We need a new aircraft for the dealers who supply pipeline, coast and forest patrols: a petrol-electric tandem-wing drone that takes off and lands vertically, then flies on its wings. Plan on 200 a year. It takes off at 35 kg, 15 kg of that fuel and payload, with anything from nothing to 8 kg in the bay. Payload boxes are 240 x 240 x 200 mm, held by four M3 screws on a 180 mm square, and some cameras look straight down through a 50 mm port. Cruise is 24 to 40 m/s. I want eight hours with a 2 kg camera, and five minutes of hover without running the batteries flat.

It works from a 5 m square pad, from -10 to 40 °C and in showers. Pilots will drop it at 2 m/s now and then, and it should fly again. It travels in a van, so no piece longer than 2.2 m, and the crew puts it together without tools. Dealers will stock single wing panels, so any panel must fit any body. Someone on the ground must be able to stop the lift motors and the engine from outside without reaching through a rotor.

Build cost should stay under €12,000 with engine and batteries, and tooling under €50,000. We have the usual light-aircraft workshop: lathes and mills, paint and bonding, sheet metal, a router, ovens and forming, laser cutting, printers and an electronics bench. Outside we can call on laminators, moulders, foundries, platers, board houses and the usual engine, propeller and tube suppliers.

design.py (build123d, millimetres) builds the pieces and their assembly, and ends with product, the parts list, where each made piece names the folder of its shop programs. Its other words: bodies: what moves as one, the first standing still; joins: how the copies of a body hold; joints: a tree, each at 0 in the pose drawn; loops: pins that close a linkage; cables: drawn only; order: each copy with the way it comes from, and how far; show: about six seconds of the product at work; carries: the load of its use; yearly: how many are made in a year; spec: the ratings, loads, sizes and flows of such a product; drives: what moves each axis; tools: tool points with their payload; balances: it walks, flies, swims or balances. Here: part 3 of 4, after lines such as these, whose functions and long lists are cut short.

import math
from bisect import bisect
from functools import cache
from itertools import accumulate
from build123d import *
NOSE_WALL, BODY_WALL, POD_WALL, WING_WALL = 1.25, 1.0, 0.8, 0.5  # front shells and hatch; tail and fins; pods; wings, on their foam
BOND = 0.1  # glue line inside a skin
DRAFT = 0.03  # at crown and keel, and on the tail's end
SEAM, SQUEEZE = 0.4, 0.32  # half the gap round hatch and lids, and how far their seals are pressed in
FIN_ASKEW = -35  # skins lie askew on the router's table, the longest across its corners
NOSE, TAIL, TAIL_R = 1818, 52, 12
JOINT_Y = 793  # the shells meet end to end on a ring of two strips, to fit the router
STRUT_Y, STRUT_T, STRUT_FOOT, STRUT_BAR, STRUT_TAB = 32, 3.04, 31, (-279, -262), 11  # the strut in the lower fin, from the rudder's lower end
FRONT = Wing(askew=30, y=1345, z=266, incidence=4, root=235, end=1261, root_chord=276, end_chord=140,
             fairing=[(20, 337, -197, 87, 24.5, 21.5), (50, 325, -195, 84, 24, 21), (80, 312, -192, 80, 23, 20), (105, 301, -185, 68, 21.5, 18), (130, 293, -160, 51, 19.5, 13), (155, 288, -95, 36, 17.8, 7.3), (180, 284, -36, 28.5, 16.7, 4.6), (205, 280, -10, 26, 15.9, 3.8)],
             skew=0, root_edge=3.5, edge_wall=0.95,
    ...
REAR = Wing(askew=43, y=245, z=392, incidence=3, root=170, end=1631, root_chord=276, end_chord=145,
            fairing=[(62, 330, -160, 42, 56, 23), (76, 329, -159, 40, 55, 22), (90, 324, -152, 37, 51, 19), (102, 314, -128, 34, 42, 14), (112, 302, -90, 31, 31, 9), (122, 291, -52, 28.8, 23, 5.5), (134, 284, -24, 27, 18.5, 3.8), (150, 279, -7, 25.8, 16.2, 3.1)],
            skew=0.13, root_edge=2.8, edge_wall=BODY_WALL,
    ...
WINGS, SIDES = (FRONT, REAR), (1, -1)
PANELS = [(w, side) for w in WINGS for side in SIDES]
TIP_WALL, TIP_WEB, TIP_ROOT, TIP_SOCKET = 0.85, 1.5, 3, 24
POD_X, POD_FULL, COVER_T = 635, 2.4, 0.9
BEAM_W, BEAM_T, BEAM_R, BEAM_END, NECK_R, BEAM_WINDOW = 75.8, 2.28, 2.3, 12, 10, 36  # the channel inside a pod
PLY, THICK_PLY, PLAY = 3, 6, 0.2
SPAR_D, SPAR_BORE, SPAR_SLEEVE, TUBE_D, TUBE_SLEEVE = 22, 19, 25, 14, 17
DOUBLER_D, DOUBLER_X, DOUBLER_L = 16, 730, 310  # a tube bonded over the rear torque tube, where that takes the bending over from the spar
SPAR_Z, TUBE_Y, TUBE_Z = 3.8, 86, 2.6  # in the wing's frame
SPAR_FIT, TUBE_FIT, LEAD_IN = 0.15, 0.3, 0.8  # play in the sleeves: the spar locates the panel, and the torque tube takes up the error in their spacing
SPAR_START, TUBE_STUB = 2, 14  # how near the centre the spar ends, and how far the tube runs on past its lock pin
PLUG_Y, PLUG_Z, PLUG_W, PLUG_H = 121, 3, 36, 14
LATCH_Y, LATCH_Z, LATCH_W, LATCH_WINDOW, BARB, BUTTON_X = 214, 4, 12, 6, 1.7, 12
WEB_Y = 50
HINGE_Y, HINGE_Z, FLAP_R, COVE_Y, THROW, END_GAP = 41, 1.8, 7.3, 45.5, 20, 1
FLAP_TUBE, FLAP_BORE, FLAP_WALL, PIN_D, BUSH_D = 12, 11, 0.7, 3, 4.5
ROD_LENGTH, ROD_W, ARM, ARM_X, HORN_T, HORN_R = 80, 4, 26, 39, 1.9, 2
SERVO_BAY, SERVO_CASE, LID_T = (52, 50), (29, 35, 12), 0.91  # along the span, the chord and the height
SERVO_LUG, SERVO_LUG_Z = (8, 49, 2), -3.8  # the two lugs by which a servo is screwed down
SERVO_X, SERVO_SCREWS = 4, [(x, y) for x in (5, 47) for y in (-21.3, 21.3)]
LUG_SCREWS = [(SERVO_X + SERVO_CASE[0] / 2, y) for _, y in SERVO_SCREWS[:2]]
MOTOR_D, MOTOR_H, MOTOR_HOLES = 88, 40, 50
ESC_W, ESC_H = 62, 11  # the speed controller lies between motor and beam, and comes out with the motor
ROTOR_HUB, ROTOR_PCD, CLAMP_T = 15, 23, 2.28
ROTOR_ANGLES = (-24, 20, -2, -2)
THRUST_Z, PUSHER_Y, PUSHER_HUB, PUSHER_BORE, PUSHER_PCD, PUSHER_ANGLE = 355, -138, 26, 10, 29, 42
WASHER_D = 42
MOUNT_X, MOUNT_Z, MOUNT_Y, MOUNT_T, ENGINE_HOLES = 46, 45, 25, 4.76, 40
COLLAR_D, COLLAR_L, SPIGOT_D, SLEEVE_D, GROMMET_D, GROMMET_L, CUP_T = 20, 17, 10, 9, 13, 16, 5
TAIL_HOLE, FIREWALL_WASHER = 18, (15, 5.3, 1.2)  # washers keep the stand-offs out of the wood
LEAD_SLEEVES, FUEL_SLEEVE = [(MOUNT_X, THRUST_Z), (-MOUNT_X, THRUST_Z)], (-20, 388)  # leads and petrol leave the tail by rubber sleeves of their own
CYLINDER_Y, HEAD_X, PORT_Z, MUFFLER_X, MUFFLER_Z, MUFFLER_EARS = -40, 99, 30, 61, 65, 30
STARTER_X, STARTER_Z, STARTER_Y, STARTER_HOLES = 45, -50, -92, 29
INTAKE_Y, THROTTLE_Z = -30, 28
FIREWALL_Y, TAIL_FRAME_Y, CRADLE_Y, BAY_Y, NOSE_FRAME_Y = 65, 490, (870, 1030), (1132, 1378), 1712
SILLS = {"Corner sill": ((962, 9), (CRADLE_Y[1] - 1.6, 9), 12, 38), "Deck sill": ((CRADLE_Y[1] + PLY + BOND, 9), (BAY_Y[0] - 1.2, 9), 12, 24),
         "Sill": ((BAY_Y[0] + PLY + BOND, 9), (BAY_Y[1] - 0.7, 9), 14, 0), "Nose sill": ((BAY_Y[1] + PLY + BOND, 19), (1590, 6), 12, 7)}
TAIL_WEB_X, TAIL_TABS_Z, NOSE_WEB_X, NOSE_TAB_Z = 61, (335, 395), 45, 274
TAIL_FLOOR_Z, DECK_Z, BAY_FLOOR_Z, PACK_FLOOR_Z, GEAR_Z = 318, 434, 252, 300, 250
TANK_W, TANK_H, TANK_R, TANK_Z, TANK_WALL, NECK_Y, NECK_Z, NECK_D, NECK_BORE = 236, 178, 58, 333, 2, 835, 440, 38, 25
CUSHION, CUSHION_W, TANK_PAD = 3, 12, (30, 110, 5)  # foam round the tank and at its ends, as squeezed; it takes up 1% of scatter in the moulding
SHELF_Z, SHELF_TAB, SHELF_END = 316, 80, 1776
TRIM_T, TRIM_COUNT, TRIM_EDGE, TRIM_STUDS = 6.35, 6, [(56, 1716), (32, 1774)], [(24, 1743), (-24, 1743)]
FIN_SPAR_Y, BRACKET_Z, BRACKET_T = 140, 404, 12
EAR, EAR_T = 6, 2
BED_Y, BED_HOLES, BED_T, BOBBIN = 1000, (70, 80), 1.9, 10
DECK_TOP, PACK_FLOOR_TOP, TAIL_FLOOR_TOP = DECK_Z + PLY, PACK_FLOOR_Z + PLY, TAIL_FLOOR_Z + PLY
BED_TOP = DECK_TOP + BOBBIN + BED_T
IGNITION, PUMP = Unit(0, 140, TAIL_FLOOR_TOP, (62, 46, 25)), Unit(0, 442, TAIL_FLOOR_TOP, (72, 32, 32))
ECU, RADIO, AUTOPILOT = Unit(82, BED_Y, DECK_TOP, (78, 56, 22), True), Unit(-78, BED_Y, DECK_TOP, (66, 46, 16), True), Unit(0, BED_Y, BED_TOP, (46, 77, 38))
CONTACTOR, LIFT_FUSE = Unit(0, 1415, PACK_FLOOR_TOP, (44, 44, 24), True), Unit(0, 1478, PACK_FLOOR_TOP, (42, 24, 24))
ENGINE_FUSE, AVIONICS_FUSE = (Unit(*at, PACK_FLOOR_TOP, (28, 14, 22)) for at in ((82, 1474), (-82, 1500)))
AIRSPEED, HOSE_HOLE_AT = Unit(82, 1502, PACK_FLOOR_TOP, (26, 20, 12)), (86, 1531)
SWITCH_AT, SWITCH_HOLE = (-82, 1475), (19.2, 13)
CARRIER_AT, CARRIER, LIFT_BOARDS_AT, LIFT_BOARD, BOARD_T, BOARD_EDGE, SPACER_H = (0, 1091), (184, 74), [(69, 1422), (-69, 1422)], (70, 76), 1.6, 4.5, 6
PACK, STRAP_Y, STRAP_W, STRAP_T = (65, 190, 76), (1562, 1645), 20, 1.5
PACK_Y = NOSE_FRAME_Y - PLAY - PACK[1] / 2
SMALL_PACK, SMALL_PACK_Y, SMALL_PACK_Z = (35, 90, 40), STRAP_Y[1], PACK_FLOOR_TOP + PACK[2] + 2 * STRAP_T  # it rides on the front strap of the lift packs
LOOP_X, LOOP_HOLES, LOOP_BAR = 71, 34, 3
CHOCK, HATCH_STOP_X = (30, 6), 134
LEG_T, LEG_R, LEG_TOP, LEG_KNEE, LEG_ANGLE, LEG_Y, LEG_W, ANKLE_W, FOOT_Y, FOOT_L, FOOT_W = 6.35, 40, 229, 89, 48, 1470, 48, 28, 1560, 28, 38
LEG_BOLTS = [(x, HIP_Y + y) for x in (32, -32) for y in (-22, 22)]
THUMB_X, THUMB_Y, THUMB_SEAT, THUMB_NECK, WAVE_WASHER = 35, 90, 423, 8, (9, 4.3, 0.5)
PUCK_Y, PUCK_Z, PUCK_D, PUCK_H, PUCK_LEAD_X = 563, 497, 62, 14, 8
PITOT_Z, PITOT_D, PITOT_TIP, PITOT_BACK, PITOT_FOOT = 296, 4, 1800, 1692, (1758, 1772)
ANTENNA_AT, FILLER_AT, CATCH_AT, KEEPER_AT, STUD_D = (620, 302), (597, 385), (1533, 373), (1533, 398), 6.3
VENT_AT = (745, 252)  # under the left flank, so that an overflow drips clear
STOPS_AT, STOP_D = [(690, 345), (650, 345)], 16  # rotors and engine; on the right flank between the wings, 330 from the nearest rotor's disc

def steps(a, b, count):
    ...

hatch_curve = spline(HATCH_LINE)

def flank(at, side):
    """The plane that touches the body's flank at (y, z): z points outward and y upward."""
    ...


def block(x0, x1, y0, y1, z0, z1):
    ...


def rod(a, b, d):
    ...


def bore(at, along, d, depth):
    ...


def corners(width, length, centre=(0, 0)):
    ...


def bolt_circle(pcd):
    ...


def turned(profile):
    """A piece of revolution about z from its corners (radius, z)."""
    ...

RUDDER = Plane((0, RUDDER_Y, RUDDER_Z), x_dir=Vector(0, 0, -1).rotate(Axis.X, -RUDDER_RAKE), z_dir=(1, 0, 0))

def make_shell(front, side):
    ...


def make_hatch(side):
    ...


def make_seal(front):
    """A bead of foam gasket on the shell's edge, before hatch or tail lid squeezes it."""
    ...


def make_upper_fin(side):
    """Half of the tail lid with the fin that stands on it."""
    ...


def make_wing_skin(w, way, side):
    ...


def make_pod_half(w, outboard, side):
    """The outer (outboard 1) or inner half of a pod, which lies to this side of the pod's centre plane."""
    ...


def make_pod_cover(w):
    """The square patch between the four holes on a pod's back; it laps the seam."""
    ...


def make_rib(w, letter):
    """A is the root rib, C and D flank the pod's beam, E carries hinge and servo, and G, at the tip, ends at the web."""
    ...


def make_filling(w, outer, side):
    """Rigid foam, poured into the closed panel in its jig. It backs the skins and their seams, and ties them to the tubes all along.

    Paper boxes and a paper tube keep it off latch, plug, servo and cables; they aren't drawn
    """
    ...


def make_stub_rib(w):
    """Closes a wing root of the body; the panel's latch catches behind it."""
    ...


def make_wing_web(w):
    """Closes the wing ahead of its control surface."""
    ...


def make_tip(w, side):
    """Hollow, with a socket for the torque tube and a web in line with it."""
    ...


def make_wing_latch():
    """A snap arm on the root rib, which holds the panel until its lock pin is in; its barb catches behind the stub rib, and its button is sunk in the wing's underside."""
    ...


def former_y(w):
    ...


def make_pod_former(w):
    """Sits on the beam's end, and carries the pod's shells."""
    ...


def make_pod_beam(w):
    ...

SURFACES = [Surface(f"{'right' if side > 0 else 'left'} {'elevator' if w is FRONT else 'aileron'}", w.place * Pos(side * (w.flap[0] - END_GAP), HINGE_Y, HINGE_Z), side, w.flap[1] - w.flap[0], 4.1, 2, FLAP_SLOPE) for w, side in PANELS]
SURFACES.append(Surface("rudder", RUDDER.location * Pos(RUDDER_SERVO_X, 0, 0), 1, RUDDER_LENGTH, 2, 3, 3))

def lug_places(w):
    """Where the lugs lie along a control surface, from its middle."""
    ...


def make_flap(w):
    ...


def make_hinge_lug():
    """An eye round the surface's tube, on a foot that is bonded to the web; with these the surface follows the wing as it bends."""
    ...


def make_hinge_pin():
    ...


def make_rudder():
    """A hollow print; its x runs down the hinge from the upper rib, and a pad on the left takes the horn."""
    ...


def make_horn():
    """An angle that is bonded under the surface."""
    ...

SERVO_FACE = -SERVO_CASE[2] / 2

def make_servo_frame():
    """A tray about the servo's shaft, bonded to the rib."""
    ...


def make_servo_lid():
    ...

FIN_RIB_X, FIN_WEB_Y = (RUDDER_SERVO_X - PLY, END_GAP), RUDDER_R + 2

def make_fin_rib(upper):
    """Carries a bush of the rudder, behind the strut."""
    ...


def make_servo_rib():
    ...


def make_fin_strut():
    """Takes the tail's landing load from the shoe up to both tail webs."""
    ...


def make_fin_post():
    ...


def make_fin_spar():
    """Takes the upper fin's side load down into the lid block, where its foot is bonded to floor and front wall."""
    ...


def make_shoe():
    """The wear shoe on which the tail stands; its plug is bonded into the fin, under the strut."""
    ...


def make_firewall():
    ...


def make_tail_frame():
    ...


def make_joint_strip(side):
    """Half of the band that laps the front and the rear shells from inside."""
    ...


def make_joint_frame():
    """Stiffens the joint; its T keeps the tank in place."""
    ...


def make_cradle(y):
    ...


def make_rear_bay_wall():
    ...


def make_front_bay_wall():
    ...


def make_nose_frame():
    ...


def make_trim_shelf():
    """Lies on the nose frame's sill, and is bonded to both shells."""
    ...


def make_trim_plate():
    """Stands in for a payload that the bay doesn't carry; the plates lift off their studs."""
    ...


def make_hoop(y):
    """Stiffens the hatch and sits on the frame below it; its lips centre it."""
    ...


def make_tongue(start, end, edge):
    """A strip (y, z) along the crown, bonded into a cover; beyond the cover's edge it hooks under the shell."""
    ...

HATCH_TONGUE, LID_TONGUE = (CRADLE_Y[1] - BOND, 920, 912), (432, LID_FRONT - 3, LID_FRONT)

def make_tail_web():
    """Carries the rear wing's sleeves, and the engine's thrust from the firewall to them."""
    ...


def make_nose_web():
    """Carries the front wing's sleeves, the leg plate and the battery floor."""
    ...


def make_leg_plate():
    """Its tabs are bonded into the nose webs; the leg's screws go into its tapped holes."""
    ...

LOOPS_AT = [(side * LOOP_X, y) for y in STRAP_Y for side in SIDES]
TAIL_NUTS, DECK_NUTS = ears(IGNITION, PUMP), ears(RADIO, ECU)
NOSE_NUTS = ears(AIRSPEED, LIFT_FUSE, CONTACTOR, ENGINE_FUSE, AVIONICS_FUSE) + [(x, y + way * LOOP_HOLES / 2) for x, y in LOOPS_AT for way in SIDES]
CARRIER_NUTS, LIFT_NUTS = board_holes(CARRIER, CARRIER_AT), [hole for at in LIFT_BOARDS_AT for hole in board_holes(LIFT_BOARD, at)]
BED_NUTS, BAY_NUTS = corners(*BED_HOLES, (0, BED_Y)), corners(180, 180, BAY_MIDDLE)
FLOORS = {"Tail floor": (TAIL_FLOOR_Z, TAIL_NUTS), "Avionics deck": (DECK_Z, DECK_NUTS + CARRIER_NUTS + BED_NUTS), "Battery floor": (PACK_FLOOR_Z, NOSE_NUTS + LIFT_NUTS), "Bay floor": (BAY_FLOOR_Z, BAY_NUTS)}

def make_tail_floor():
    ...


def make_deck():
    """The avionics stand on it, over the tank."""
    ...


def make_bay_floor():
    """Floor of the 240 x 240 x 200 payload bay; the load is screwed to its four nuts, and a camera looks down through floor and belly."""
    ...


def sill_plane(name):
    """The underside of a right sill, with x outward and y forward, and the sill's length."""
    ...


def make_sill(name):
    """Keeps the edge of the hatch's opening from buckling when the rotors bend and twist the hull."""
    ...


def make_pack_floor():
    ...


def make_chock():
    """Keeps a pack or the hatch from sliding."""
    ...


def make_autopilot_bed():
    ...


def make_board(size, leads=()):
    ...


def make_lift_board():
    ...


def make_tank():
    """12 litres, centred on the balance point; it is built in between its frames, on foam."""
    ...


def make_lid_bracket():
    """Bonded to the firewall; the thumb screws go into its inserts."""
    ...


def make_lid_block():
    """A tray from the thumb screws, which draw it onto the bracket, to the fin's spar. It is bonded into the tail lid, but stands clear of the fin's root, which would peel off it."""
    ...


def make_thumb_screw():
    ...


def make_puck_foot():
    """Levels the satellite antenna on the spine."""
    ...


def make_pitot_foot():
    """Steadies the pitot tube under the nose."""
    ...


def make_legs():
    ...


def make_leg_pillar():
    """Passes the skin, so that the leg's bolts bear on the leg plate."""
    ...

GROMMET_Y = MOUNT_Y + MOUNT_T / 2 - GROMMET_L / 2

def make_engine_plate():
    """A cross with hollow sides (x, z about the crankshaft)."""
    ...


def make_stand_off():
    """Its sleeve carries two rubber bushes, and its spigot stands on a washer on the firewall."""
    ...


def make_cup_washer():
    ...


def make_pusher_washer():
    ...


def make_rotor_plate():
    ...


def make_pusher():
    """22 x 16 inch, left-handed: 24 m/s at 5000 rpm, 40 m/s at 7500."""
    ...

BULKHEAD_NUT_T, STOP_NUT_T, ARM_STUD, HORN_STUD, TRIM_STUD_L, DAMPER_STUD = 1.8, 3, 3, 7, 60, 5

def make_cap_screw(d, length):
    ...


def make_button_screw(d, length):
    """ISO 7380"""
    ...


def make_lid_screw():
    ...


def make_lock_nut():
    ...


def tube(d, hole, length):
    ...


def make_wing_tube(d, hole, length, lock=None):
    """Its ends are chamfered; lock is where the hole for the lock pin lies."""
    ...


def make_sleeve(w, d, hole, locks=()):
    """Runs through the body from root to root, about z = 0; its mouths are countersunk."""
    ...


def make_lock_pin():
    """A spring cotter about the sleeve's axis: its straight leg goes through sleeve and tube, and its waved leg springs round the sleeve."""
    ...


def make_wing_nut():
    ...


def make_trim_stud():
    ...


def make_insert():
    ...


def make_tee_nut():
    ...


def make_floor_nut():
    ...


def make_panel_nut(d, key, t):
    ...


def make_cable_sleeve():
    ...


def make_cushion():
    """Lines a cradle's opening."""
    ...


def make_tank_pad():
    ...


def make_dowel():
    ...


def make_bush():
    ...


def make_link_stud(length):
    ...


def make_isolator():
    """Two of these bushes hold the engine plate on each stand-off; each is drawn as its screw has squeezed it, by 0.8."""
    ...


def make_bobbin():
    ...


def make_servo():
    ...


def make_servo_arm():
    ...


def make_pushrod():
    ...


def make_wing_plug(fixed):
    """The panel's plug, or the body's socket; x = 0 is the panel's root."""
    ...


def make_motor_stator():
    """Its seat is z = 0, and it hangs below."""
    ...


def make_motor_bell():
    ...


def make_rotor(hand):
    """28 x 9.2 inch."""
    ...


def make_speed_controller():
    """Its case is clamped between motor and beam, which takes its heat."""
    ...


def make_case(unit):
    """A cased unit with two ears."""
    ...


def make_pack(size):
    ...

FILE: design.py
def make_strap_loop():
    """A footman loop: a bar over a base with two feet."""
    with BuildPart() as p:
        with BuildSketch():
            with GridLocations(0, LOOP_HOLES, 1, 2):
                RectangleRounded(9, 12, 2)
                Circle(1.7, mode=Mode.SUBTRACT)
        extrude(amount=EAR_T)
        with BuildSketch(Plane.YZ):
            Rectangle(LOOP_HOLES - 7, 2 * LOOP_BAR, align=(Align.CENTER, Align.MIN))
            with Locations((0, LOOP_BAR)):
                Rectangle(LOOP_HOLES - 12, STRAP_T + 0.5, align=(Align.CENTER, Align.MAX), mode=Mode.SUBTRACT)
        extrude(amount=LOOP_BAR / 2, both=True)
    return p.part


def make_long_strap():
    """Runs over both lift packs; each end is doubled back through its loop and stitched, and its halves close on top by hook and loop."""
    t, (width, _, height), bar = STRAP_T, PACK, LOOP_X + LOOP_BAR / 2
    with BuildPart() as p:
        with BuildSketch(Plane.XZ):
            Polygon((width, height), (width, LOOP_BAR - t), (bar + t, LOOP_BAR - t), (bar + t, 2 * LOOP_BAR + t), (width + 2 * t, 16), (width + 2 * t, 50), (width + t, 50), (width + t, height + t), (0, height + t), (0, height), align=None)
            Polygon((width + t, LOOP_BAR), (bar, LOOP_BAR), (bar, 2 * LOOP_BAR + t / 2), (width + t, 15), align=None, mode=Mode.SUBTRACT)
            mirror(about=Plane.YZ)
        extrude(amount=STRAP_W / 2, both=True)
    return p.part


def make_short_strap():
    """Sewn to the front long strap, and closed round the small pack."""
    width, _, height = SMALL_PACK
    with BuildPart() as p:
        with BuildSketch(Plane.XZ):
            with Locations((0, height / 2)):
                RectangleRounded(width + 2 * STRAP_T, height + 2 * STRAP_T, STRAP_T)
                Rectangle(width, height, mode=Mode.SUBTRACT)
        extrude(amount=STRAP_W, both=True)
    return p.part


def make_switch():
    with BuildPart() as p:
        add([block(-3.9, 3.9, -2.4, 2.4, -17.1, -11), block(-9.5, 9.5, -6.35, 6.35, -11, 0), block(-10.5, 10.5, -7.5, 7.5, 0, 2)])
        with BuildSketch(Plane.XZ):
            Polygon((-8.3, 2), (8.3, 2), (8.3, 5.1), (-8.3, 3.1), align=None)
        extrude(amount=5, both=True)
    return p.part


def make_stop_button():
    """A sealed button that latches open; its bezel stands on the skin at z = 0."""
    r = STOP_D / 2
    return turned([(0, -28), (r - 2, -28), (r - 2, -16), (r, -16), (r, 0.15), (r + 2, 0.15), (r + 2, 2), (r - 1, 2), (r - 1, 3.5), (r + 2, 3.5), (r + 2, 6), (r - 1, 8), (0, 8)])


def make_stopper():
    """Nipples for pickup, vent and filler, and the gland of the level sensor."""
    with BuildPart() as p:
        add(turned([(0, -14), (NECK_BORE / 2 - 1, -14), (NECK_BORE / 2 + 0.5, -11), (NECK_BORE / 2 + 0.5, 0), (19, 0), (19, 7), (17.5, 8.5), (0, 8.5)]))
        add([*(bore((x, 0, -20), (0, 0, 1), 4.5, 38) for x in (-7, 7)), bore((0, -8, -20), (0, 0, 1), 4.5, 38), bore((0, 8, 8), (0, 0, 1), 8, 8)])
    return p.part


def make_puck():
    r = PUCK_D / 2
    with BuildPart() as p:
        add(turned([(0, 0), (r - 7, 0), (r, 6), (r, 9), (r - 8, PUCK_H), (0, PUCK_H)]))
        fillet(p.edges().filter_by(GeomType.CIRCLE).group_by(Axis.Z)[-1], 10)
    return p.part


def make_pitot():
    """Two tubes, one in the other: the inner takes the ram pressure, the outer the static pressure through a ring of holes. z runs forward from the ram nipple."""
    length, r = PITOT_TIP - PITOT_BACK, PITOT_D / 2
    with BuildPart() as p:
        add([turned([(0, 0), (1.1, 0), (1.1, 7), (r, 7), (r, length - 4), (1, length), (0, length)]), rod((0, 0, 12), (8, 0, 12), 2.2)])
        add([rod((0, 0, 0), (0, 0, length), 1.2), rod((1.1, 0, 12), (8, 0, 12), 1.2)], mode=Mode.SUBTRACT)
        add(turned([(1, 8), (1.5, 8), (1.5, length - 12), (1, length - 12)]), mode=Mode.SUBTRACT)
        with PolarLocations(r, 4, 45):
            with Locations((0, 0, length - 16)):
                Cylinder(0.3, 1.6, rotation=(0, 90, 0), mode=Mode.SUBTRACT)
    return p.part


def make_antenna():
    """Its bulkhead socket stands on the skin at z = 0, and the rod hangs from a knuckle."""
    knuckle, way = (0, 0, 19), Vector(0, -1, 0.47)
    with BuildPart() as p:
        add(turned([(0, -6), (STUD_D / 2, -6), (STUD_D / 2, 0.15), (5, 0.15), (5, 9), (4.2, 9), (4.2, 19), (0, 19)]))
        add(bore((-5.4, 0, knuckle[2]), (1, 0, 0), 11, 10.8))
        add(Solid.make_cone(5, 3, 140, Plane(knuckle, z_dir=way)))
    return p.part


def make_hose_fitting(length):
    """A bulkhead fitting with a nipple inside: the filler, or with a longer spout the vent."""
    return turned([(1.2, -10), (2.2, -10), (2.2, -5), (STUD_D / 2, -5), (STUD_D / 2, 0.15), (5, 0.15), (5, 3.5), (2.5, 3.5), (2.5, length), (1.2, length)])


CATCH_REACH, CATCH_LIFT = KEEPER_AT[1] - CATCH_AT[1] + 0.5, 0.15


def make_catch():
    """A draw latch: base, lever and the wire loop that lies over the keeper's hook."""
    with BuildPart() as p:
        add([block(-6, 6, -9, 9, CATCH_LIFT, 1.2), *(bore((0, k * 5, -2.5), (0, 0, 1), 3, 3) for k in SIDES)])
        with BuildSketch(Plane.YZ):
            Polygon((8, 1.2), (8, 6.5), (-4, 7), (-16, 5), (-19, 6.5), (-19, 5), (-15, 3.2), (-6, 1.2), align=None)
        extrude(amount=4.5, both=True)
        with BuildSketch(Plane.XY.offset(0.4)):
            with Locations((0, CATCH_REACH / 2 + 0.5)):
                RectangleRounded(14, CATCH_REACH + 7, 3)
                RectangleRounded(10, CATCH_REACH + 3, 1, mode=Mode.SUBTRACT)
        extrude(amount=2)
    return p.part


def make_keeper():
    with BuildPart() as p:
        add([block(-5, 5, -5, 5, CATCH_LIFT, 1.4), bore((0, 0, -2.5), (0, 0, 1), 3, 3)])
        with BuildSketch(Plane.YZ):
            Polygon((-3, 1.4), (1.2, 1.4), (1.2, 8), (3.5, 8), (3.5, 9.2), (-1, 9.2), align=None)
        extrude(amount=3.5, both=True)
    return p.part


# The engine's parts lie about the crankshaft, which is z = 0 here

def make_engine():
    """Crankcase with two opposed, finned cylinders; the alternator lies in its round back."""
    with BuildPart() as p:
        with BuildSketch(Plane.XZ.offset(-MOUNT_Y)):
            RectangleRounded(ENGINE_HOLES + 14, ENGINE_HOLES + 14, 7)
        extrude(amount=14)
        add([rod((0, MOUNT_Y - 14, 0), (0, -10, 0), 50), Solid.make_cone(27, 20, -70 - STARTER_Y, Plane((0, -70, 0), z_dir=(0, -1, 0)))])
        with BuildSketch(Plane.YZ):
            with Locations((CYLINDER_Y, 0)):
                RectangleRounded(64, 2 * THROTTLE_Z, 8)
        extrude(amount=36, both=True)
        add(rod((-HEAD_X, CYLINDER_Y, 0), (HEAD_X, CYLINDER_Y, 0), 44))
        with BuildSketch(Plane.YZ.offset(-1.1)):
            RectangleRounded(62, 54, 9)
        cooling_fin = extrude(amount=2.2, mode=Mode.PRIVATE)
        with Locations([(side * x, CYLINDER_Y, 0) for side in SIDES for x in steps(43, HEAD_X - 1.1, 10)]):
            add(cooling_fin)
        with Locations([(side * (HEAD_X + 3), CYLINDER_Y + y, 0) for side in SIDES for y in (-22, -12, 12, 22)]):
            Box(8, 2.2, 46)
        with Locations([(side * MUFFLER_X, CYLINDER_Y, PORT_Z - 6) for side in SIDES]):
            Box(2 * MUFFLER_EARS + 10, 22, 12)
        add([bore((side * MUFFLER_X + k * MUFFLER_EARS, CYLINDER_Y, PORT_Z), (0, 0, -1), 4, 9) for side in SIDES for k in SIDES], mode=Mode.SUBTRACT)
        add([bore((x, MOUNT_Y, z), (0, -1, 0), 5, 13) for x, z in corners(ENGINE_HOLES, ENGINE_HOLES)], mode=Mode.SUBTRACT)
        add([bore((0, INTAKE_Y + k * 19, THROTTLE_Z), (0, 0, -1), 4, 9) for k in SIDES], mode=Mode.SUBTRACT)
        add([bore((0, STARTER_Y, 0), (0, 1, 0), 15.1, 70), bore((0, INTAKE_Y, THROTTLE_Z), (0, 0, -1), 18, 14)], mode=Mode.SUBTRACT)
    return p.part


RING_Y, BRACKET_PLATE = STARTER_Y - 8, 5


def make_crankshaft():
    """Its z runs aft from the engine's nose; the drive hub has four holes for the pusher's screws."""
    seat = STARTER_Y - PUSHER_Y
    with BuildPart() as p:
        add(turned([(0, -69.9), (7.5, -69.9), (7.5, STARTER_Y - RING_Y), (13, STARTER_Y - RING_Y), (13, seat - 16), (WASHER_D / 2, seat - 13), (WASHER_D / 2, seat), (PUSHER_BORE / 2 - 0.1, seat),
                    (PUSHER_BORE / 2 - 0.1, seat + PUSHER_HUB + 4), (0, seat + PUSHER_HUB + 4)]))
        add([bore((*at, seat), (0, 0, -1), 5, 12) for at in bolt_circle(PUSHER_PCD)], mode=Mode.SUBTRACT)
    return p.part


def make_starter_ring():
    with BuildPart() as p:
        add(turned([(13, 0), (41, 0), (42.5, 1.5), (42.5, 12), (41, 13.5), (26, 13.5), (24, 19), (13, 19)]))
        with PolarLocations(42.5, 48):
            Box(4, 2.6, 30, mode=Mode.SUBTRACT)
    return p.part


def starter_screws():
    return [(STARTER_X + k * STARTER_HOLES / 2 * math.cos(math.pi / 4), STARTER_Z + k * STARTER_HOLES / 2 * math.sin(math.pi / 4)) for k in SIDES]


def make_starter_bracket():
    with BuildPart() as p:
        with BuildSketch(Plane.XZ.offset(-STARTER_Y)):
            Circle(41)
            SlotCenterPoint((STARTER_X / 2, STARTER_Z / 2), (STARTER_X, STARTER_Z), 42)
            Circle(9, mode=Mode.SUBTRACT)
            with Locations((STARTER_X, STARTER_Z)):
                Circle(10, mode=Mode.SUBTRACT)
            with Locations(starter_screws()):
                Circle(1.7, mode=Mode.SUBTRACT)
        extrude(amount=BRACKET_PLATE)
    return p.part


def make_starter():
    with BuildPart() as p:
        add(turned([(0, -4), (9.9, -4), (9.9, 0), (19, 0), (19, 24), (18.4, 24.5), (19, 25), (19, 50), (17, 52), (6, 52), (6, 56), (0, 56)]))
        add([bore((x - STARTER_X, STARTER_Z - z, 0), (0, 0, 1), 3, 8) for x, z in starter_screws()], mode=Mode.SUBTRACT)
    return p.part


GEARBOX_L = 15


def make_starter_gearbox():
    with BuildPart() as p:
        with BuildSketch(Plane.XZ.offset(BRACKET_PLATE - STARTER_Y)):
            with Locations((STARTER_X, STARTER_Z), (STARTER_X - 27, STARTER_Z - 7)):
                Circle(19)
            Circle(43, mode=Mode.SUBTRACT)
            with Locations(starter_screws()):
                Circle(1.7, mode=Mode.SUBTRACT)
        extrude(amount=GEARBOX_L)
    return p.part


def make_plug_cap():
    """A spark plug's shielded cap; its z runs out of the cylinder head."""
    with BuildPart() as p:
        add(turned([(0, 0), (8, 0), (8, 9), (7, 9), (7, 30), (5, 34), (0, 34)]))
        add(bore((0, 0, 25), (0, 1, 0), 9, 20))
    return p.part


def make_muffler():
    """Stands on the cylinder's exhaust port, z = 0."""
    rise, fore, aft, pipe = MUFFLER_Z - PORT_Z, 48, -38, 33
    with BuildPart() as p:
        add(rod((0, aft, rise), (0, fore, rise), 46))
        fillet(p.edges().filter_by(GeomType.CIRCLE), 3)
        add([rod((0, pipe, rise), (0, pipe, 142), 20), block(-16, 16, -9, 9, 0, rise)])
        with BuildSketch():
            SlotCenterToCenter(2 * MUFFLER_EARS, 12)
            with Locations((MUFFLER_EARS, 0), (-MUFFLER_EARS, 0)):
                Circle(2.2, mode=Mode.SUBTRACT)
        extrude(amount=3)
        add([rod((0, pipe, rise), (0, pipe, 143), 17.6), rod((0, aft + 1.2, rise), (0, fore - 1.2, rise), 42), block(-14, 14, -7, 7, 0, rise)], mode=Mode.SUBTRACT)
    return p.part


BUTTERFLY_Z = 26


def make_throttle_body():
    """Stands on the crankcase, z = 0, with the injector ahead and the servo on its right."""
    with BuildPart() as p:
        with BuildSketch():
            SlotCenterToCenter(38, 14, rotation=90)
        extrude(amount=3)
        add([turned([(0, 0), (13, 0), (13, 44), (17, 52), (0, 52)]), block(11, 24, -10, 12, 12, 42), rod((-8, 8, 12), (-15, 26, 42), 10)])
        add([turned([(0, 0), (9, 0), (9, 42), (15, 52), (0, 52)]), rod((-14, 0, BUTTERFLY_Z), (18, 0, BUTTERFLY_Z), 4.1), *(bore((0, k * 19, 0), (0, 0, 1), 4.4, 3) for k in SIDES)], mode=Mode.SUBTRACT)
    return p.part


def make_butterfly():
    """The throttle's shaft, plate and stop lever, at idle."""
    with BuildPart() as p:
        add([rod((-15.5, 0, 0), (17.9, 0, 0), 4), block(-15.5, -13.2, -3, 3, -9, 3)])
        Cylinder(8.8, 1, rotation=(5, 0, 0))
    return p.part


# ---------------------------------------------------------------- places

SPANWISE, AFT, FORWARD, DOWN = Rot(0, 90, 0), Rot(90, 0, 0), Rot(-90, 0, 0), Rot(180, 0, 0)  # where a piece's z points
ENGINE = Pos(0, 0, THRUST_Z)
HUB = Pos(0, PUSHER_Y, THRUST_Z) * Rot(0, -PUSHER_ANGLE, 0)
MOUNTS = [Pos(x, GROMMET_Y, z) for x, z in corners(2 * MOUNT_X, 2 * MOUNT_Z, (0, THRUST_Z))]
SEATS = [Pos(side * POD_X, w.rotor_y, w.seat_z) for w, side in PANELS]
BELLS = [seat * Rot(0, 0, angle) for seat, angle in zip(SEATS, ROTOR_ANGLES)]
HANDS = [-side * w.to_wing for w, side in PANELS]  # diagonal rotors turn the same way
THROTTLE = ENGINE * Pos(0, INTAKE_Y, THROTTLE_Z)
CHOCKS = [*(Pos(side * PACK[0] / 2, PACK_Y - (PACK[1] + CHOCK[1]) / 2 - PLAY, PACK_FLOOR_TOP) for side in SIDES),
          *(Pos(side * HATCH_STOP_X, BAY_Y[1] + PLY + BOND, hatch_curve(BAY_Y[1])[0]) * FORWARD * Rot(0, 0, 90) for side in SIDES)]
# Where screws go into the floors' nuts, on top of each floor
EAR_BOLTS = [Pos(*at, top) for places, top in ((TAIL_NUTS, TAIL_FLOOR_TOP), (DECK_NUTS, DECK_TOP), (NOSE_NUTS, PACK_FLOOR_TOP)) for at in places]
BOARD_BOLTS = [Pos(*at, top) for places, top in ((CARRIER_NUTS, DECK_TOP), (LIFT_NUTS, PACK_FLOOR_TOP)) for at in places]
BED_BOLTS = [Pos(*at, BED_TOP) for at in AUTOPILOT.ears]
BULKHEADS = [(ANTENNA_AT, 1), (ANTENNA_AT, -1), (FILLER_AT, -1), (VENT_AT, -1)]
SHELF_TOP = SHELF_Z + THICK_PLY


def across(y, t=PLY):
    return Plane.XZ.offset(-y - t).location


def upright(x, t=PLY):
    return Plane.YZ.offset(x - t / 2).location


def on_wing(w, side, x, y=0, z=0):
    return w.place * Pos(side * x, y, z) * Rot(0, 0, 90 - 90 * side)


def ribs(w, letter):
    rib = make_rib(w, letter)
    return [w.place * upright(side * (w.ribs[letter] + PLY / 2)) * rib for side in SIDES]


def sills(name):
    """The left one is the right one turned over."""
    right, left = sill_plane(name)[0], lambda v: Vector(-v.X, v.Y, v.Z)
    return copies(make_sill(name), [right.location, Plane(left(right.origin + right.z_dir * PLY), x_dir=left(right.x_dir), z_dir=-left(right.z_dir)).location])


def skin(w, way, side):
    return w.place * Rot(0, 0, -side * w.askew) * make_wing_skin(w, way, side)


def pod(w, outboard, side):
    return Pos(side * POD_X, 0, 0) * make_pod_half(w, outboard, side * outboard)


def copies(piece, places):
    return [place * piece for place in places]


def pair(piece, w, x, y, z, turn=Location()):
    return [on_wing(w, side, x, y, z) * turn * piece for side in SIDES]


def spar_length(w):
    return w.ribs["E"] + PLY - SPAR_START


def tube_length(w):
    return w.end + TIP_SOCKET - 1 - w.lock_x + TUBE_STUB


def spars(w):
    return pair(make_wing_tube(SPAR_D, SPAR_BORE, spar_length(w)), w, SPAR_START, w.spar_y, SPAR_Z, SPANWISE)


def torque_tubes(w):
    return pair(make_wing_tube(TUBE_D, w.tube_bore, tube_length(w), TUBE_STUB), w, w.lock_x - TUBE_STUB, TUBE_Y, TUBE_Z, SPANWISE)


def spar_sleeve(w):
    return on_wing(w, 1, 0, w.spar_y, SPAR_Z) * SPANWISE * make_sleeve(w, SPAR_SLEEVE, SPAR_D + SPAR_FIT)


def tube_sleeve(w):
    return on_wing(w, 1, 0, TUBE_Y, TUBE_Z) * SPANWISE * make_sleeve(w, TUBE_SLEEVE, TUBE_D + TUBE_FIT, (w.lock_x, -w.lock_x))


def flaps(w, surfaces):
    return copies(make_flap(w), [s.hinge * Pos(s.side * (END_GAP + s.length / 2), 0, 0) for s in surfaces])


def flap_tubes(surfaces):
    return copies(tube(FLAP_TUBE, FLAP_BORE, surfaces[0].length), [s.ends[0] * Pos(0, 0, END_GAP) for s in surfaces])


if __name__ == "__main__":
    assembly = Compound(children=[
        Location() * make_shell(True, 1),  # Front shell right-1
        Location() * make_shell(True, -1),  # Front shell left-1
        Location() * make_shell(False, 1),  # Rear shell right-1
        Location() * make_shell(False, -1),  # Rear shell left-1
        across(FIREWALL_Y, THICK_PLY) * make_firewall(),  # Firewall-1
        across(TAIL_FRAME_Y) * make_tail_frame(),  # Tail frame-1
        Location() * make_joint_strip(1),  # Joint strip right-1
        Location() * make_joint_strip(-1),  # Joint strip left-1
        across(JOINT_Y) * make_joint_frame(),  # Joint frame-1
        across(CRADLE_Y[0]) * make_cradle(CRADLE_Y[0]),  # Rear cradle-1
        across(CRADLE_Y[1]) * make_cradle(CRADLE_Y[1]),  # Front cradle-1
        across(BAY_Y[0]) * make_rear_bay_wall(),  # Rear bay wall-1
        across(BAY_Y[1]) * make_front_bay_wall(),  # Front bay wall-1
        across(NOSE_FRAME_Y) * make_nose_frame(),  # Nose frame-1
        *copies(make_tail_web(), [upright(side * (TAIL_WEB_X + PLY / 2)) for side in SIDES]),  # Tail web
        *copies(make_nose_web(), [upright(side * (NOSE_WEB_X + THICK_PLY / 2), THICK_PLY) for side in SIDES]),  # Nose web
        Pos(0, 0, TAIL_FLOOR_Z) * make_tail_floor(),  # Tail floor-1
        Pos(0, 0, DECK_Z) * make_deck(),  # Avionics deck-1
        Pos(0, 0, BAY_FLOOR_Z) * make_bay_floor(),  # Bay floor-1
        *sills("Corner sill"),  # Corner sill
        *sills("Deck sill"),  # Deck sill
        *sills("Sill"),  # Sill
        *sills("Nose sill"),  # Nose sill
        Pos(0, 0, PACK_FLOOR_Z) * make_pack_floor(),  # Battery floor-1
        Pos(0, 0, SHELF_Z) * make_trim_shelf(),  # Trim shelf-1
        *copies(make_trim_stud(), [Pos(*at, SHELF_Z - 2 + TRIM_STUD_L) for at in TRIM_STUDS]),  # Trim stud
        *copies(make_trim_plate(), [Pos(0, 0, SHELF_TOP + k * TRIM_T) for k in range(TRIM_COUNT)]),  # Trim plate
        *copies(make_wing_nut(), [Pos(*at, SHELF_TOP + TRIM_COUNT * TRIM_T) for at in TRIM_STUDS]),  # Wing nut
        Pos(0, 0, GEAR_Z) * make_leg_plate(),  # Leg plate-1
        spar_sleeve(FRONT),  # Front spar sleeve-1
        tube_sleeve(FRONT),  # Front tube sleeve-1
        spar_sleeve(REAR),  # Rear spar sleeve-1
        tube_sleeve(REAR),  # Rear tube sleeve-1
        *copies(make_lock_pin(), [on_wing(w, side, w.lock_x, TUBE_Y, TUBE_Z) for w, side in PANELS]),  # Lock pin
        *copies(make_stub_rib(FRONT), [FRONT.place * upright(side * (FRONT.root - SEAM - PLY / 2)) for side in SIDES]),  # Front stub rib
        *copies(make_stub_rib(REAR), [REAR.place * upright(side * (REAR.root - SEAM - PLY / 2)) for side in SIDES]),  # Rear stub rib
        *copies(make_wing_plug(True), [on_wing(w, side, w.root, PLUG_Y, PLUG_Z) for w, side in PANELS]),  # Wing socket

        Location() * make_hatch(1),  # Hatch right-1
        Location() * make_hatch(-1),  # Hatch left-1
        Location() * make_seal(True),  # Hatch seal-1
        across(CRADLE_Y[1]) * make_hoop(CRADLE_Y[1]),  # Rear hoop-1
        across(BAY_Y[1]) * make_hoop(BAY_Y[1]),  # Middle hoop-1
        across(NOSE_FRAME_Y) * make_hoop(NOSE_FRAME_Y),  # Front hoop-1
        upright(0) * make_tongue(*HATCH_TONGUE),  # Hatch tongue-1
        *copies(make_catch(), [flank(CATCH_AT, side).location for side in SIDES]),  # Draw latch
        *copies(make_keeper(), [flank(KEEPER_AT, side).location for side in SIDES]),  # Keeper

        Rot(-FIN_ASKEW, 0, 0) * make_upper_fin(1),  # Upper fin right-1
        Rot(-FIN_ASKEW, 0, 0) * make_upper_fin(-1),  # Upper fin left-1
        Location() * make_seal(False),  # Lid seal-1
        Pos(0, FIN_SPAR_Y, 0) * FORWARD * Rot(0, 0, -90) * make_fin_spar(),  # Fin spar-1
        upright(0) * make_tongue(*LID_TONGUE),  # Lid tongue-1
        Location() * make_lid_block(),  # Lid block-1
        Location() * make_lid_bracket(),  # Lid bracket-1
        *copies(make_insert(), [Pos(side * THUMB_X, THUMB_Y, BRACKET_Z + BRACKET_T) for side in SIDES]),  # Insert
        *copies(tube(*WAVE_WASHER), [Pos(side * THUMB_X, THUMB_Y, THUMB_SEAT - WAVE_WASHER[2]) for side in SIDES]),  # Wave washer
        *copies(make_thumb_screw(), [Pos(side * THUMB_X, THUMB_Y, THUMB_SEAT) for side in SIDES]),  # Thumb screw

        RUDDER.location * upright(FIN_RIB_X[0] + PLY / 2) * make_fin_rib(True),  # Upper fin rib-1
        RUDDER.location * upright(FIN_RIB_X[1] + PLY / 2) * make_fin_rib(False),  # Lower fin rib-1
        RUDDER.location * upright(FIN_RIB_X[0] + PLY / 2) * make_servo_rib(),  # Servo rib-1
        RUDDER.location * across(FIN_WEB_Y) * make_fin_post(),  # Fin post-1
        RUDDER.location * across(STRUT_Y, STRUT_T) * make_fin_strut(),  # Fin strut-1
        SURFACES[4].hinge * make_rudder(),  # Rudder-1
        *copies(make_dowel(), [end * Pos(0, 0, -4) for end in SURFACES[4].ends]),  # Rudder pin
        Location() * make_shoe(),  # Shoe-1
        Location() * make_legs(),  # Leg bow-1
        *copies(make_leg_pillar(), [Pos(*at, LEG_TOP) for at in LEG_BOLTS]),  # Leg pillar
        *copies(make_button_screw(5, 35), [Pos(*at, LEG_TOP - LEG_T) * DOWN for at in LEG_BOLTS]),  # Leg screw
        *copies(make_tee_nut(), [at * Pos(0, FIREWALL_Y + THICK_PLY - GROMMET_Y, 0) * FORWARD for at in MOUNTS] + [Pos(*at, SHELF_Z) * DOWN for at in TRIM_STUDS]),  # Tee nut

        skin(FRONT, 1, 1),  # Front right upper skin-1
        skin(FRONT, -1, 1),  # Front right lower skin-1
        skin(FRONT, 1, -1),  # Front left upper skin-1
        skin(FRONT, -1, -1),  # Front left lower skin-1
        skin(REAR, 1, 1),  # Rear right upper skin-1
        skin(REAR, -1, 1),  # Rear right lower skin-1
        skin(REAR, 1, -1),  # Rear left upper skin-1
        skin(REAR, -1, -1),  # Rear left lower skin-1
        FRONT.place * make_tip(FRONT, 1),  # Front right tip-1
        FRONT.place * make_tip(FRONT, -1),  # Front left tip-1
        REAR.place * make_tip(REAR, 1),  # Rear right tip-1
        REAR.place * make_tip(REAR, -1),  # Rear left tip-1
        pod(FRONT, 1, 1),  # Front right outer pod shell-1
        pod(FRONT, -1, 1),  # Front right inner pod shell-1
        pod(FRONT, 1, -1),  # Front left outer pod shell-1
        pod(FRONT, -1, -1),  # Front left inner pod shell-1
        pod(REAR, 1, 1),  # Rear right outer pod shell-1
        pod(REAR, -1, 1),  # Rear right inner pod shell-1
        pod(REAR, 1, -1),  # Rear left outer pod shell-1
        pod(REAR, -1, -1),  # Rear left inner pod shell-1
        *copies(make_pod_cover(FRONT), [Pos(side * POD_X, 0, 0) for side in SIDES]),  # Front pod cover
        *copies(make_pod_cover(REAR), [Pos(side * POD_X, 0, 0) for side in SIDES]),  # Rear pod cover
        *ribs(FRONT, "A"),  # Front rib A
        *ribs(FRONT, "C"),  # Front rib C
        *ribs(FRONT, "D"),  # Front rib D
        *ribs(FRONT, "E"),  # Front rib E
        *ribs(FRONT, "G"),  # Front rib G
        *ribs(REAR, "A"),  # Rear rib A
        *ribs(REAR, "C"),  # Rear rib C
        *ribs(REAR, "D"),  # Rear rib D
        *ribs(REAR, "E"),  # Rear rib E
        *ribs(REAR, "G"),  # Rear rib G
        FRONT.place * make_filling(FRONT, False, 1),  # Front right inner filling-1
        FRONT.place * make_filling(FRONT, True, 1),  # Front right outer filling-1

        FRONT.place * make_filling(FRONT, False, -1),  # Front left inner filling-1
        FRONT.place * make_filling(FRONT, True, -1),  # Front left outer filling-1
        REAR.place * make_filling(REAR, False, 1),  # Rear right inner filling-1
        REAR.place * make_filling(REAR, True, 1),  # Rear right outer filling-1
        REAR.place * make_filling(REAR, False, -1),  # Rear left inner filling-1
        REAR.place * make_filling(REAR, True, -1),  # Rear left outer filling-1
        *pair(make_wing_web(FRONT), FRONT, 0, WEB_Y + PLY / 2, 0, across(-PLY / 2)),  # Front web
        *pair(make_wing_web(REAR), REAR, 0, WEB_Y + PLY / 2, 0, across(-PLY / 2)),  # Rear web
        *spars(FRONT),  # Front spar
        *spars(REAR),  # Rear spar
        *torque_tubes(FRONT),  # Front torque tube
        *torque_tubes(REAR),  # Rear torque tube
        *pair(make_wing_tube(DOUBLER_D, TUBE_D + PLAY, DOUBLER_L), REAR, DOUBLER_X, TUBE_Y, TUBE_Z, SPANWISE),  # Rear tube doubler
        *copies(make_pod_beam(FRONT), [Pos(side * POD_X, 0, 0) for side in SIDES]),  # Front pod beam
        *copies(make_pod_beam(REAR), [Pos(side * POD_X, 0, 0) for side in SIDES]),  # Rear pod beam
        *copies(make_pod_former(FRONT), [Pos(side * POD_X, 0, 0) * across(former_y(FRONT)) for side in SIDES]),  # Front pod former
        *copies(make_pod_former(REAR), [Pos(side * POD_X, 0, 0) * across(former_y(REAR)) for side in SIDES]),  # Rear pod former
        *copies(make_wing_plug(False), [on_wing(w, side, w.root, PLUG_Y, PLUG_Z) for w, side in PANELS]),  # Wing plug
        *copies(make_wing_latch(), [on_wing(w, side, w.root, LATCH_Y, LATCH_Z) for w, side in PANELS]),  # Wing latch

        *flaps(FRONT, SURFACES[:2]),  # Front flap
        *flaps(REAR, SURFACES[2:4]),  # Rear flap
        *flap_tubes(SURFACES[:2]),  # Front flap tube
        *flap_tubes(SURFACES[2:4]),  # Rear flap tube
        *copies(make_hinge_pin(), [end * Pos(0, 0, END_GAP) for s in SURFACES[:4] for end in s.ends]),  # Hinge pin
        *copies(make_bush(), [end for s in SURFACES for end in s.ends]),  # Hinge bush
        *copies(make_hinge_lug(), [s.hinge * Pos(s.side * (END_GAP + s.length / 2) + x, 0, 0) for s, (w, _) in zip(SURFACES, PANELS) for x in lug_places(w)]),  # Hinge lug
        *copies(make_horn(), [s.horn for s in SURFACES]),  # Horn
        *copies(make_servo_frame(), [s.servo for s in SURFACES]),  # Servo frame
        *copies(make_servo(), [s.servo for s in SURFACES]),  # Servo
        *copies(make_lid_screw(), [s.servo * Pos(*at, SERVO_LUG_Z) * DOWN for s in SURFACES for at in LUG_SCREWS]),  # Servo screw
        *copies(make_servo_arm(), [s.arm for s in SURFACES]),  # Servo arm
        *copies(make_servo_lid(), [s.servo * Pos(0, 0, SERVO_FACE - LID_T) for s in SURFACES]),  # Servo lid
        *copies(make_lid_screw(), [s.servo * Pos(*at, SERVO_FACE - LID_T) * DOWN for s in SURFACES for at in SERVO_SCREWS]),  # Lid screw
        *copies(make_pushrod(), [s.rod for s in SURFACES]),  # Pushrod
        *copies(make_link_stud(ARM_STUD), [s.studs[0] for s in SURFACES]),  # Link stud
        *copies(make_link_stud(HORN_STUD), [s.studs[1] for s in SURFACES]),  # Horn stud

        *copies(make_speed_controller(), SEATS),  # Speed controller
        *copies(make_motor_stator(), SEATS),  # Motor stator
        *copies(make_motor_bell(), BELLS),  # Motor bell
        *copies(make_cap_screw(4, 20), [seat * Pos(*at, ESC_H + BEAM_T) for seat in SEATS for at in corners(MOTOR_HOLES, MOTOR_HOLES)]),  # Motor screw
        *copies(make_rotor(1), [bell * Pos(0, 0, -MOTOR_H - ROTOR_HUB / 2) for bell, hand in zip(BELLS, HANDS) if hand > 0]),  # Anticlockwise rotor
        *copies(make_rotor(-1), [bell * Pos(0, 0, -MOTOR_H - ROTOR_HUB / 2) for bell, hand in zip(BELLS, HANDS) if hand < 0]),  # Clockwise rotor
        *copies(make_rotor_plate(), [bell * Pos(0, 0, -MOTOR_H - ROTOR_HUB - CLAMP_T) for bell in BELLS]),  # Rotor plate
        *copies(make_cap_screw(3, 25), [bell * Pos(*at, -MOTOR_H - ROTOR_HUB - CLAMP_T) * DOWN for bell in BELLS for at in bolt_circle(ROTOR_PCD)]),  # Rotor screw

        *copies(make_cable_sleeve(), [Pos(x, TAIL + DRAFT * (abs(x) - 22), z) * FORWARD for x, z in [*LEAD_SLEEVES, FUEL_SLEEVE]]),  # Cable sleeve
        *copies(tube(*FIREWALL_WASHER), [at * Pos(0, FIREWALL_Y - GROMMET_Y, 0) * AFT for at in MOUNTS]),  # Firewall washer
        *copies(make_stand_off(), [at * FORWARD for at in MOUNTS]),  # Stand-off
        *copies(make_isolator(), [at * FORWARD for at in MOUNTS] + [at * Pos(0, GROMMET_L, 0) * AFT for at in MOUNTS]),  # Isolator
        *copies(make_cup_washer(), [at * AFT for at in MOUNTS]),  # Cup washer
        *copies(make_cap_screw(5, 60), [at * Pos(0, -CUP_T, 0) * AFT for at in MOUNTS]),  # Mount screw
        ENGINE * across(MOUNT_Y, MOUNT_T) * make_engine_plate(),  # Engine plate-1
        *copies(make_cap_screw(5, 16), [ENGINE * Pos(x, MOUNT_Y + MOUNT_T, z) * FORWARD for x, z in corners(ENGINE_HOLES, ENGINE_HOLES)]),  # Engine screw
        ENGINE * make_engine(),  # Engine-1
        HUB * Pos(0, STARTER_Y - PUSHER_Y, 0) * AFT * make_crankshaft(),  # Crankshaft-1
        HUB * Pos(0, RING_Y - PUSHER_Y, 0) * AFT * make_starter_ring(),  # Starter ring-1
        ENGINE * make_starter_bracket(),  # Starter bracket-1
        *copies(make_plug_cap(), [ENGINE * Pos(side * HEAD_X, CYLINDER_Y, 0) * Rot(0, side * 90, 0) for side in SIDES]),  # Plug cap
        ENGINE * Pos(STARTER_X, STARTER_Y, STARTER_Z) * FORWARD * make_starter(),  # Starter motor-1
        ENGINE * make_starter_gearbox(),  # Starter gearbox-1
        *copies(make_cap_screw(3, 25), [ENGINE * Pos(x, STARTER_Y - BRACKET_PLATE - GEARBOX_L, z) * AFT for x, z in starter_screws()]),  # Starter screw
        *copies(make_muffler(), [ENGINE * Pos(side * MUFFLER_X, CYLINDER_Y, PORT_Z) for side in SIDES]),  # Muffler
        *copies(make_cap_screw(4, 10), [ENGINE * Pos(side * MUFFLER_X + k * MUFFLER_EARS, CYLINDER_Y, PORT_Z + 3) for side in SIDES for k in SIDES] + [THROTTLE * Pos(0, k * 19, 3) for k in SIDES]),  # Flange screw
        THROTTLE * make_throttle_body(),  # Throttle body-1
        THROTTLE * Pos(0, 0, BUTTERFLY_Z) * make_butterfly(),  # Butterfly-1
        HUB * Pos(0, -PUSHER_HUB / 2, 0) * FORWARD * make_pusher(),  # Pusher-1
        HUB * Pos(0, -PUSHER_HUB, 0) * AFT * make_pusher_washer(),  # Pusher washer-1
        *copies(make_cap_screw(5, 40), [HUB * Pos(x, -PUSHER_HUB - MOUNT_T, z) * AFT for x, z in bolt_circle(PUSHER_PCD)]),  # Pusher screw

        Location() * make_tank(),  # Tank-1
        Pos(0, NECK_Y, NECK_Z) * make_stopper(),  # Tank stopper-1
        *copies(make_cushion(), [across(y + (PLY - CUSHION_W) / 2, CUSHION_W) for y in CRADLE_Y]),  # Tank cushion
        *copies(make_tank_pad(), [Pos(0, JOINT_Y + PLY, TANK_Z) * FORWARD, Pos(0, BAY_Y[0], TANK_Z) * AFT]),  # Tank pad
        flank(FILLER_AT, -1).location * make_hose_fitting(8),  # Filler-1
        flank(VENT_AT, -1).location * make_hose_fitting(18),  # Vent-1
        PUMP.place * make_case(PUMP),  # Fuel pump-1
        ECU.place * make_case(ECU),  # Engine controller-1
        IGNITION.place * make_case(IGNITION),  # Ignition-1
        RADIO.place * make_case(RADIO),  # Radio-1
        AIRSPEED.place * make_case(AIRSPEED),  # Airspeed sensor-1
        ENGINE_FUSE.place * make_case(ENGINE_FUSE),  # Engine fuse-1
        AVIONICS_FUSE.place * make_case(AVIONICS_FUSE),  # Avionics fuse-1
        LIFT_FUSE.place * make_case(LIFT_FUSE),  # Lift fuse-1
        CONTACTOR.place * make_case(CONTACTOR),  # Contactor-1
        AUTOPILOT.place * make_case(AUTOPILOT),  # Autopilot-1
        Pos(0, BED_Y, BED_TOP - BED_T) * make_autopilot_bed(),  # Autopilot bed-1
        *copies(make_bobbin(), [Pos(*at, DECK_TOP) for at in BED_NUTS]),  # Damper
        *copies(make_button_screw(3, 6), [Pos(*at, BED_TOP) for at in BED_NUTS]),  # Damper screw
        Pos(*CARRIER_AT, DECK_TOP + SPACER_H) * make_board(CARRIER),  # Carrier board-1
        *copies(make_lift_board(), [Pos(*at, PACK_FLOOR_TOP + SPACER_H) for at in LIFT_BOARDS_AT]),  # Lift board
        *copies(tube(6, 3.2, SPACER_H), BOARD_BOLTS),  # Board spacer
        *copies(make_cap_screw(3, 12), [at * Pos(0, 0, SPACER_H + BOARD_T) for at in BOARD_BOLTS]),  # Board screw
        *copies(make_cap_screw(3, 6), [at * Pos(0, 0, EAR_T) for at in EAR_BOLTS]),  # Ear screw
        *copies(make_floor_nut(), [Pos(*at, z) * DOWN for z, places in FLOORS.values() for at in places]),  # Floor nut
        *copies(make_cap_screw(3, 10), [at * Pos(0, 0, EAR_T) for at in BED_BOLTS]),  # Autopilot screw
        *copies(make_lock_nut(), [s.studs[1] * Pos(0, 0, -HORN_T) * DOWN for s in SURFACES] + [at * Pos(0, 0, -BED_T) * DOWN for at in BED_BOLTS]),  # Lock nut
        *copies(make_pack(PACK), [Pos(side * PACK[0] / 2, PACK_Y, PACK_FLOOR_TOP) for side in SIDES]),  # Lift battery
        Pos(0, SMALL_PACK_Y, SMALL_PACK_Z) * make_pack(SMALL_PACK),  # Avionics battery-1
        *copies(make_strap_loop(), [Pos(*at, PACK_FLOOR_TOP) for at in LOOPS_AT]),  # Strap loop
        *copies(make_long_strap(), [Pos(0, y, PACK_FLOOR_TOP) for y in STRAP_Y]),  # Long strap
        Pos(0, SMALL_PACK_Y, SMALL_PACK_Z) * make_short_strap(),  # Short strap-1
        *copies(make_chock(), CHOCKS),  # Chock
        Pos(*SWITCH_AT, PACK_FLOOR_TOP) * make_switch(),  # Switch-1
        *copies(make_stop_button(), [flank(at, 1).location for at in STOPS_AT]),  # Stop button
        *copies(make_panel_nut(STOP_D, 19, STOP_NUT_T), [flank(at, 1).location * Pos(0, 0, -BODY_WALL - 0.4) * DOWN for at in STOPS_AT]),  # Button nut
        Location() * make_puck_foot(),  # Puck foot-1
        Pos(0, PUCK_Y, PUCK_Z) * make_puck(),  # Satellite antenna-1
        *copies(make_antenna(), [flank(ANTENNA_AT, side).location for side in SIDES]),  # Rod antenna
        *copies(make_panel_nut(STUD_D, 8, BULKHEAD_NUT_T), [flank(*at).location * Pos(0, 0, -BODY_WALL - 0.3) * DOWN for at in BULKHEADS]),  # Bulkhead nut
        Pos(0, PITOT_BACK, PITOT_Z) * FORWARD * make_pitot(),  # Pitot tube-1
        Location() * make_pitot_foot(),  # Pitot foot-1
    ])


# ---------------------------------------------------------------- pieces

WHITE, HAND = "#eef1f4 paint", {1: "right", -1: "left"}
X, Y, Z = (1, 0, 0), (0, 1, 0), (0, 0, 1)


def made(material, finish, *names, **more):
    return {name: {"folder": name.lower().replace(" ", "_").replace("-", "_"), "material": material, "finish": finish, **more} for name in names}


def bought(what, finish, material, grams, **more):
    return {"bought": what, "finish": finish, "material": material, "grams": grams, **more}


def thread(d, at, along, length, male=False):
    return {"male": male, "d": d, "pitch": {3: 0.5, 4: 0.7, 5: 0.8, STUD_D: 0.7, STOP_D: 1}[d], "from": list(at), "to": list(Vector(at) + Vector(along) * length)}


def carbon(d, hole, length, more=""):
    return bought(f"roll-wrapped carbon fibre tube {d} x {hole:g} x {length:.0f}{more}", "#26282b plastic", "carbon fibre", round(1.55e-3 * math.pi / 4 * (d * d - hole * hole) * length))


def panel(w, side):
    return f"{w.name} {HAND[side]}"


PETROL_ENGINE = "twin-cylinder two-stroke petrol engine 60 cc 4 kW with starter ring and 150 W alternator"
LIFT_MOTOR = "brushless outrunner motor 8120 150 rpm/V 44.4 V 3600 W peak"
SERVO = "digital wing servo 12 mm 7.4 V 2 N m 2.5 A with steel gears, two lugs and arm"
THROTTLE_UNIT = "throttle body 18 mm with injector and servo 7.4 V"
BLACK, SILVER, ALU = "black plastic", "aluminium", "aluminium 6061-T6"
PIECES = {
    **made("PC", WHITE, *(f"{part} {hand}" for part in ("Front shell", "Rear shell", "Hatch", "Upper fin") for hand in HAND.values()), "Front flap", "Rear flap",
           *(f"{panel(w, side)} {part}" for w, side in PANELS for part in ("upper skin", "lower skin", "outer pod shell", "inner pod shell"))),
    **made("plywood", "plywood", "Firewall", "Tail frame", "Joint frame", "Rear cradle", "Front cradle", "Rear bay wall", "Front bay wall", "Nose frame", "Tail web", "Nose web", "Tail floor", "Avionics deck", "Bay floor",
           "Battery floor", *SILLS, "Rear hoop", "Middle hoop", "Front hoop", "Hatch tongue", "Lid tongue", "Fin spar", "Upper fin rib", "Lower fin rib", "Servo rib", "Fin post", "Chock", "Trim shelf",
           *(f"{w.name} {part}" for w in WINGS for part in ("stub rib", "web", "pod former", *(f"rib {k}" for k in w.ribs)))),
    **made("PA12", WHITE, *(f"{panel(w, side)} tip" for w, side in PANELS), "Rudder", "Front pod cover", "Rear pod cover", "Pitot foot"),
    **made("PC", "clear", "Joint strip right", "Joint strip left"),
    **made("PA12", "#eef1f4 plastic", "Hinge lug"),
    **made("ASA", WHITE, "Puck foot"),
    **made("ASA", "#eef1f4 plastic", "Wing latch", "Lid block", "Lid bracket"),
    **made("ASA", BLACK, "Servo frame", "Shoe"),
    **made("aluminium 5052-H32", "#18181a paint", "Servo lid"),
    **made("aluminium 5052-H32", SILVER, "Front pod beam", "Rear pod beam", "Autopilot bed", "Horn"),
    **made("aluminium 7075-T6", SILVER, "Fin strut"),
    **made(ALU, SILVER, "Leg plate", threads=[thread(5, (*at, 0), Z, LEG_T) for at in LEG_BOLTS]),
    **made("aluminium 7075-T6", WHITE, "Leg bow"),
    **made("mild steel S235", "zinc steel", "Trim plate"),
    **made(ALU, SILVER, "Engine plate", "Pusher washer", "Leg pillar"),
    **made(ALU, "#1c1c1e paint", "Rotor plate"),  # anodised black
    **made(ALU, "brass", "Stand-off", "Cup washer"),  # anodised gold
    **made("aluminium 7075-T6", "#c8102e paint", "Thumb screw", threads=[thread(4, (0, 0, -2), (0, 0, -1), 12, male=True)]),  # anodised red
    **made("stainless steel 303", "stainless steel", "Hinge pin"),
    **made("HDPE", "#e8e4d4 plastic", "Tank"),
    **made("FR4", "green", "Carrier board", "Lift board"),
    **{name: piece for w in WINGS for name, piece in {
        f"{w.name} spar": carbon(SPAR_D, SPAR_BORE, spar_length(w), ", with 45 degree plies"), f"{w.name} torque tube": carbon(TUBE_D, w.tube_bore, tube_length(w), ", with 45 degree plies"),
        f"{w.name} spar sleeve": carbon(SPAR_SLEEVE, SPAR_D + SPAR_FIT, 2 * (w.root - SEAM), ", sleeve for a wing tube"), f"{w.name} tube sleeve": carbon(TUBE_SLEEVE, TUBE_D + TUBE_FIT, 2 * (w.root - SEAM), ", sleeve for a wing tube"),
        f"{w.name} flap tube": carbon(FLAP_TUBE, FLAP_BORE, w.flap[1] - w.flap[0])}.items()},
    "Rear tube doubler": carbon(DOUBLER_D, TUBE_D + PLAY, DOUBLER_L, ", with 45 degree plies"),
    **{f"{panel(w, side)} {part} filling": bought("two-part polyurethane resin, poured, that sets as a rigid foam of 50 kg/m3", "#e6d9a8 plastic", "polyurethane resin", grams) for w, side in PANELS for part, grams in zip(("inner", "outer"), w.foam)},
    **{name: bought("two-part polyurethane foam gasket, poured as a bead 1.2 high", "#6b6f75 rubber", "foam", grams) for name, grams in (("Hatch seal", 1), ("Lid seal", 0.5))},
    "Pusher": bought("laminated beech propeller 22 x 16 inch, left-handed, balanced and drilled for the engine's hub", "#c9813f paint", "beech", 155),
    "Lock pin": bought("spring cotter clip DIN 11024, 3 mm wire, for shafts of 14 to 20 mm", "zinc steel", "spring steel", 7, flexible=True),
    "Engine": bought(PETROL_ENGINE, SILVER, "aluminium", 1270, threads=[
        *(thread(5, (x, MOUNT_Y, z), (0, -1, 0), 13) for x, z in corners(ENGINE_HOLES, ENGINE_HOLES)), *(thread(4, (0, INTAKE_Y + k * 19, THROTTLE_Z), (0, 0, -1), 9) for k in SIDES),
        *(thread(4, (side * MUFFLER_X + k * MUFFLER_EARS, CYLINDER_Y, PORT_Z), (0, 0, -1), 9) for side in SIDES for k in SIDES)]),
    "Crankshaft": bought(PETROL_ENGINE, "steel", "steel", 380, threads=[thread(5, (*at, STARTER_Y - PUSHER_Y), (0, 0, -1), 12) for at in bolt_circle(PUSHER_PCD)]),
    "Starter ring": bought(PETROL_ENGINE, "blackened steel", "steel", 130),
    "Starter bracket": bought(PETROL_ENGINE, "#8e1420 paint", "aluminium", 70),
    "Plug cap": bought(PETROL_ENGINE, "steel", "steel", 25),
    "Starter motor": bought("starter motor 22.2 V 250 W", "steel", "steel", 210, threads=[thread(3, (x - STARTER_X, STARTER_Z - z, 0), Z, 8) for x, z in starter_screws()]),
    "Starter gearbox": bought("starter pinion and idler in their housing", "#18181a paint", "aluminium", 70),
    "Muffler": bought("can muffler for a 30 cc cylinder", "#e4e2df paint", "aluminium", 90),
    "Throttle body": bought(THROTTLE_UNIT, SILVER, "aluminium", 110),
    "Butterfly": bought(THROTTLE_UNIT, "brass", "brass", 6),
    "Motor stator": bought(LIFT_MOTOR, "#18181a paint", "aluminium", 330, threads=[thread(4, (*at, 0), (0, 0, -1), 10) for at in corners(MOTOR_HOLES, MOTOR_HOLES)]),
    "Motor bell": bought(LIFT_MOTOR, "#18181a paint", "aluminium", 200, threads=[thread(3, (*at, -MOTOR_H), Z, 9) for at in bolt_circle(ROTOR_PCD)]),
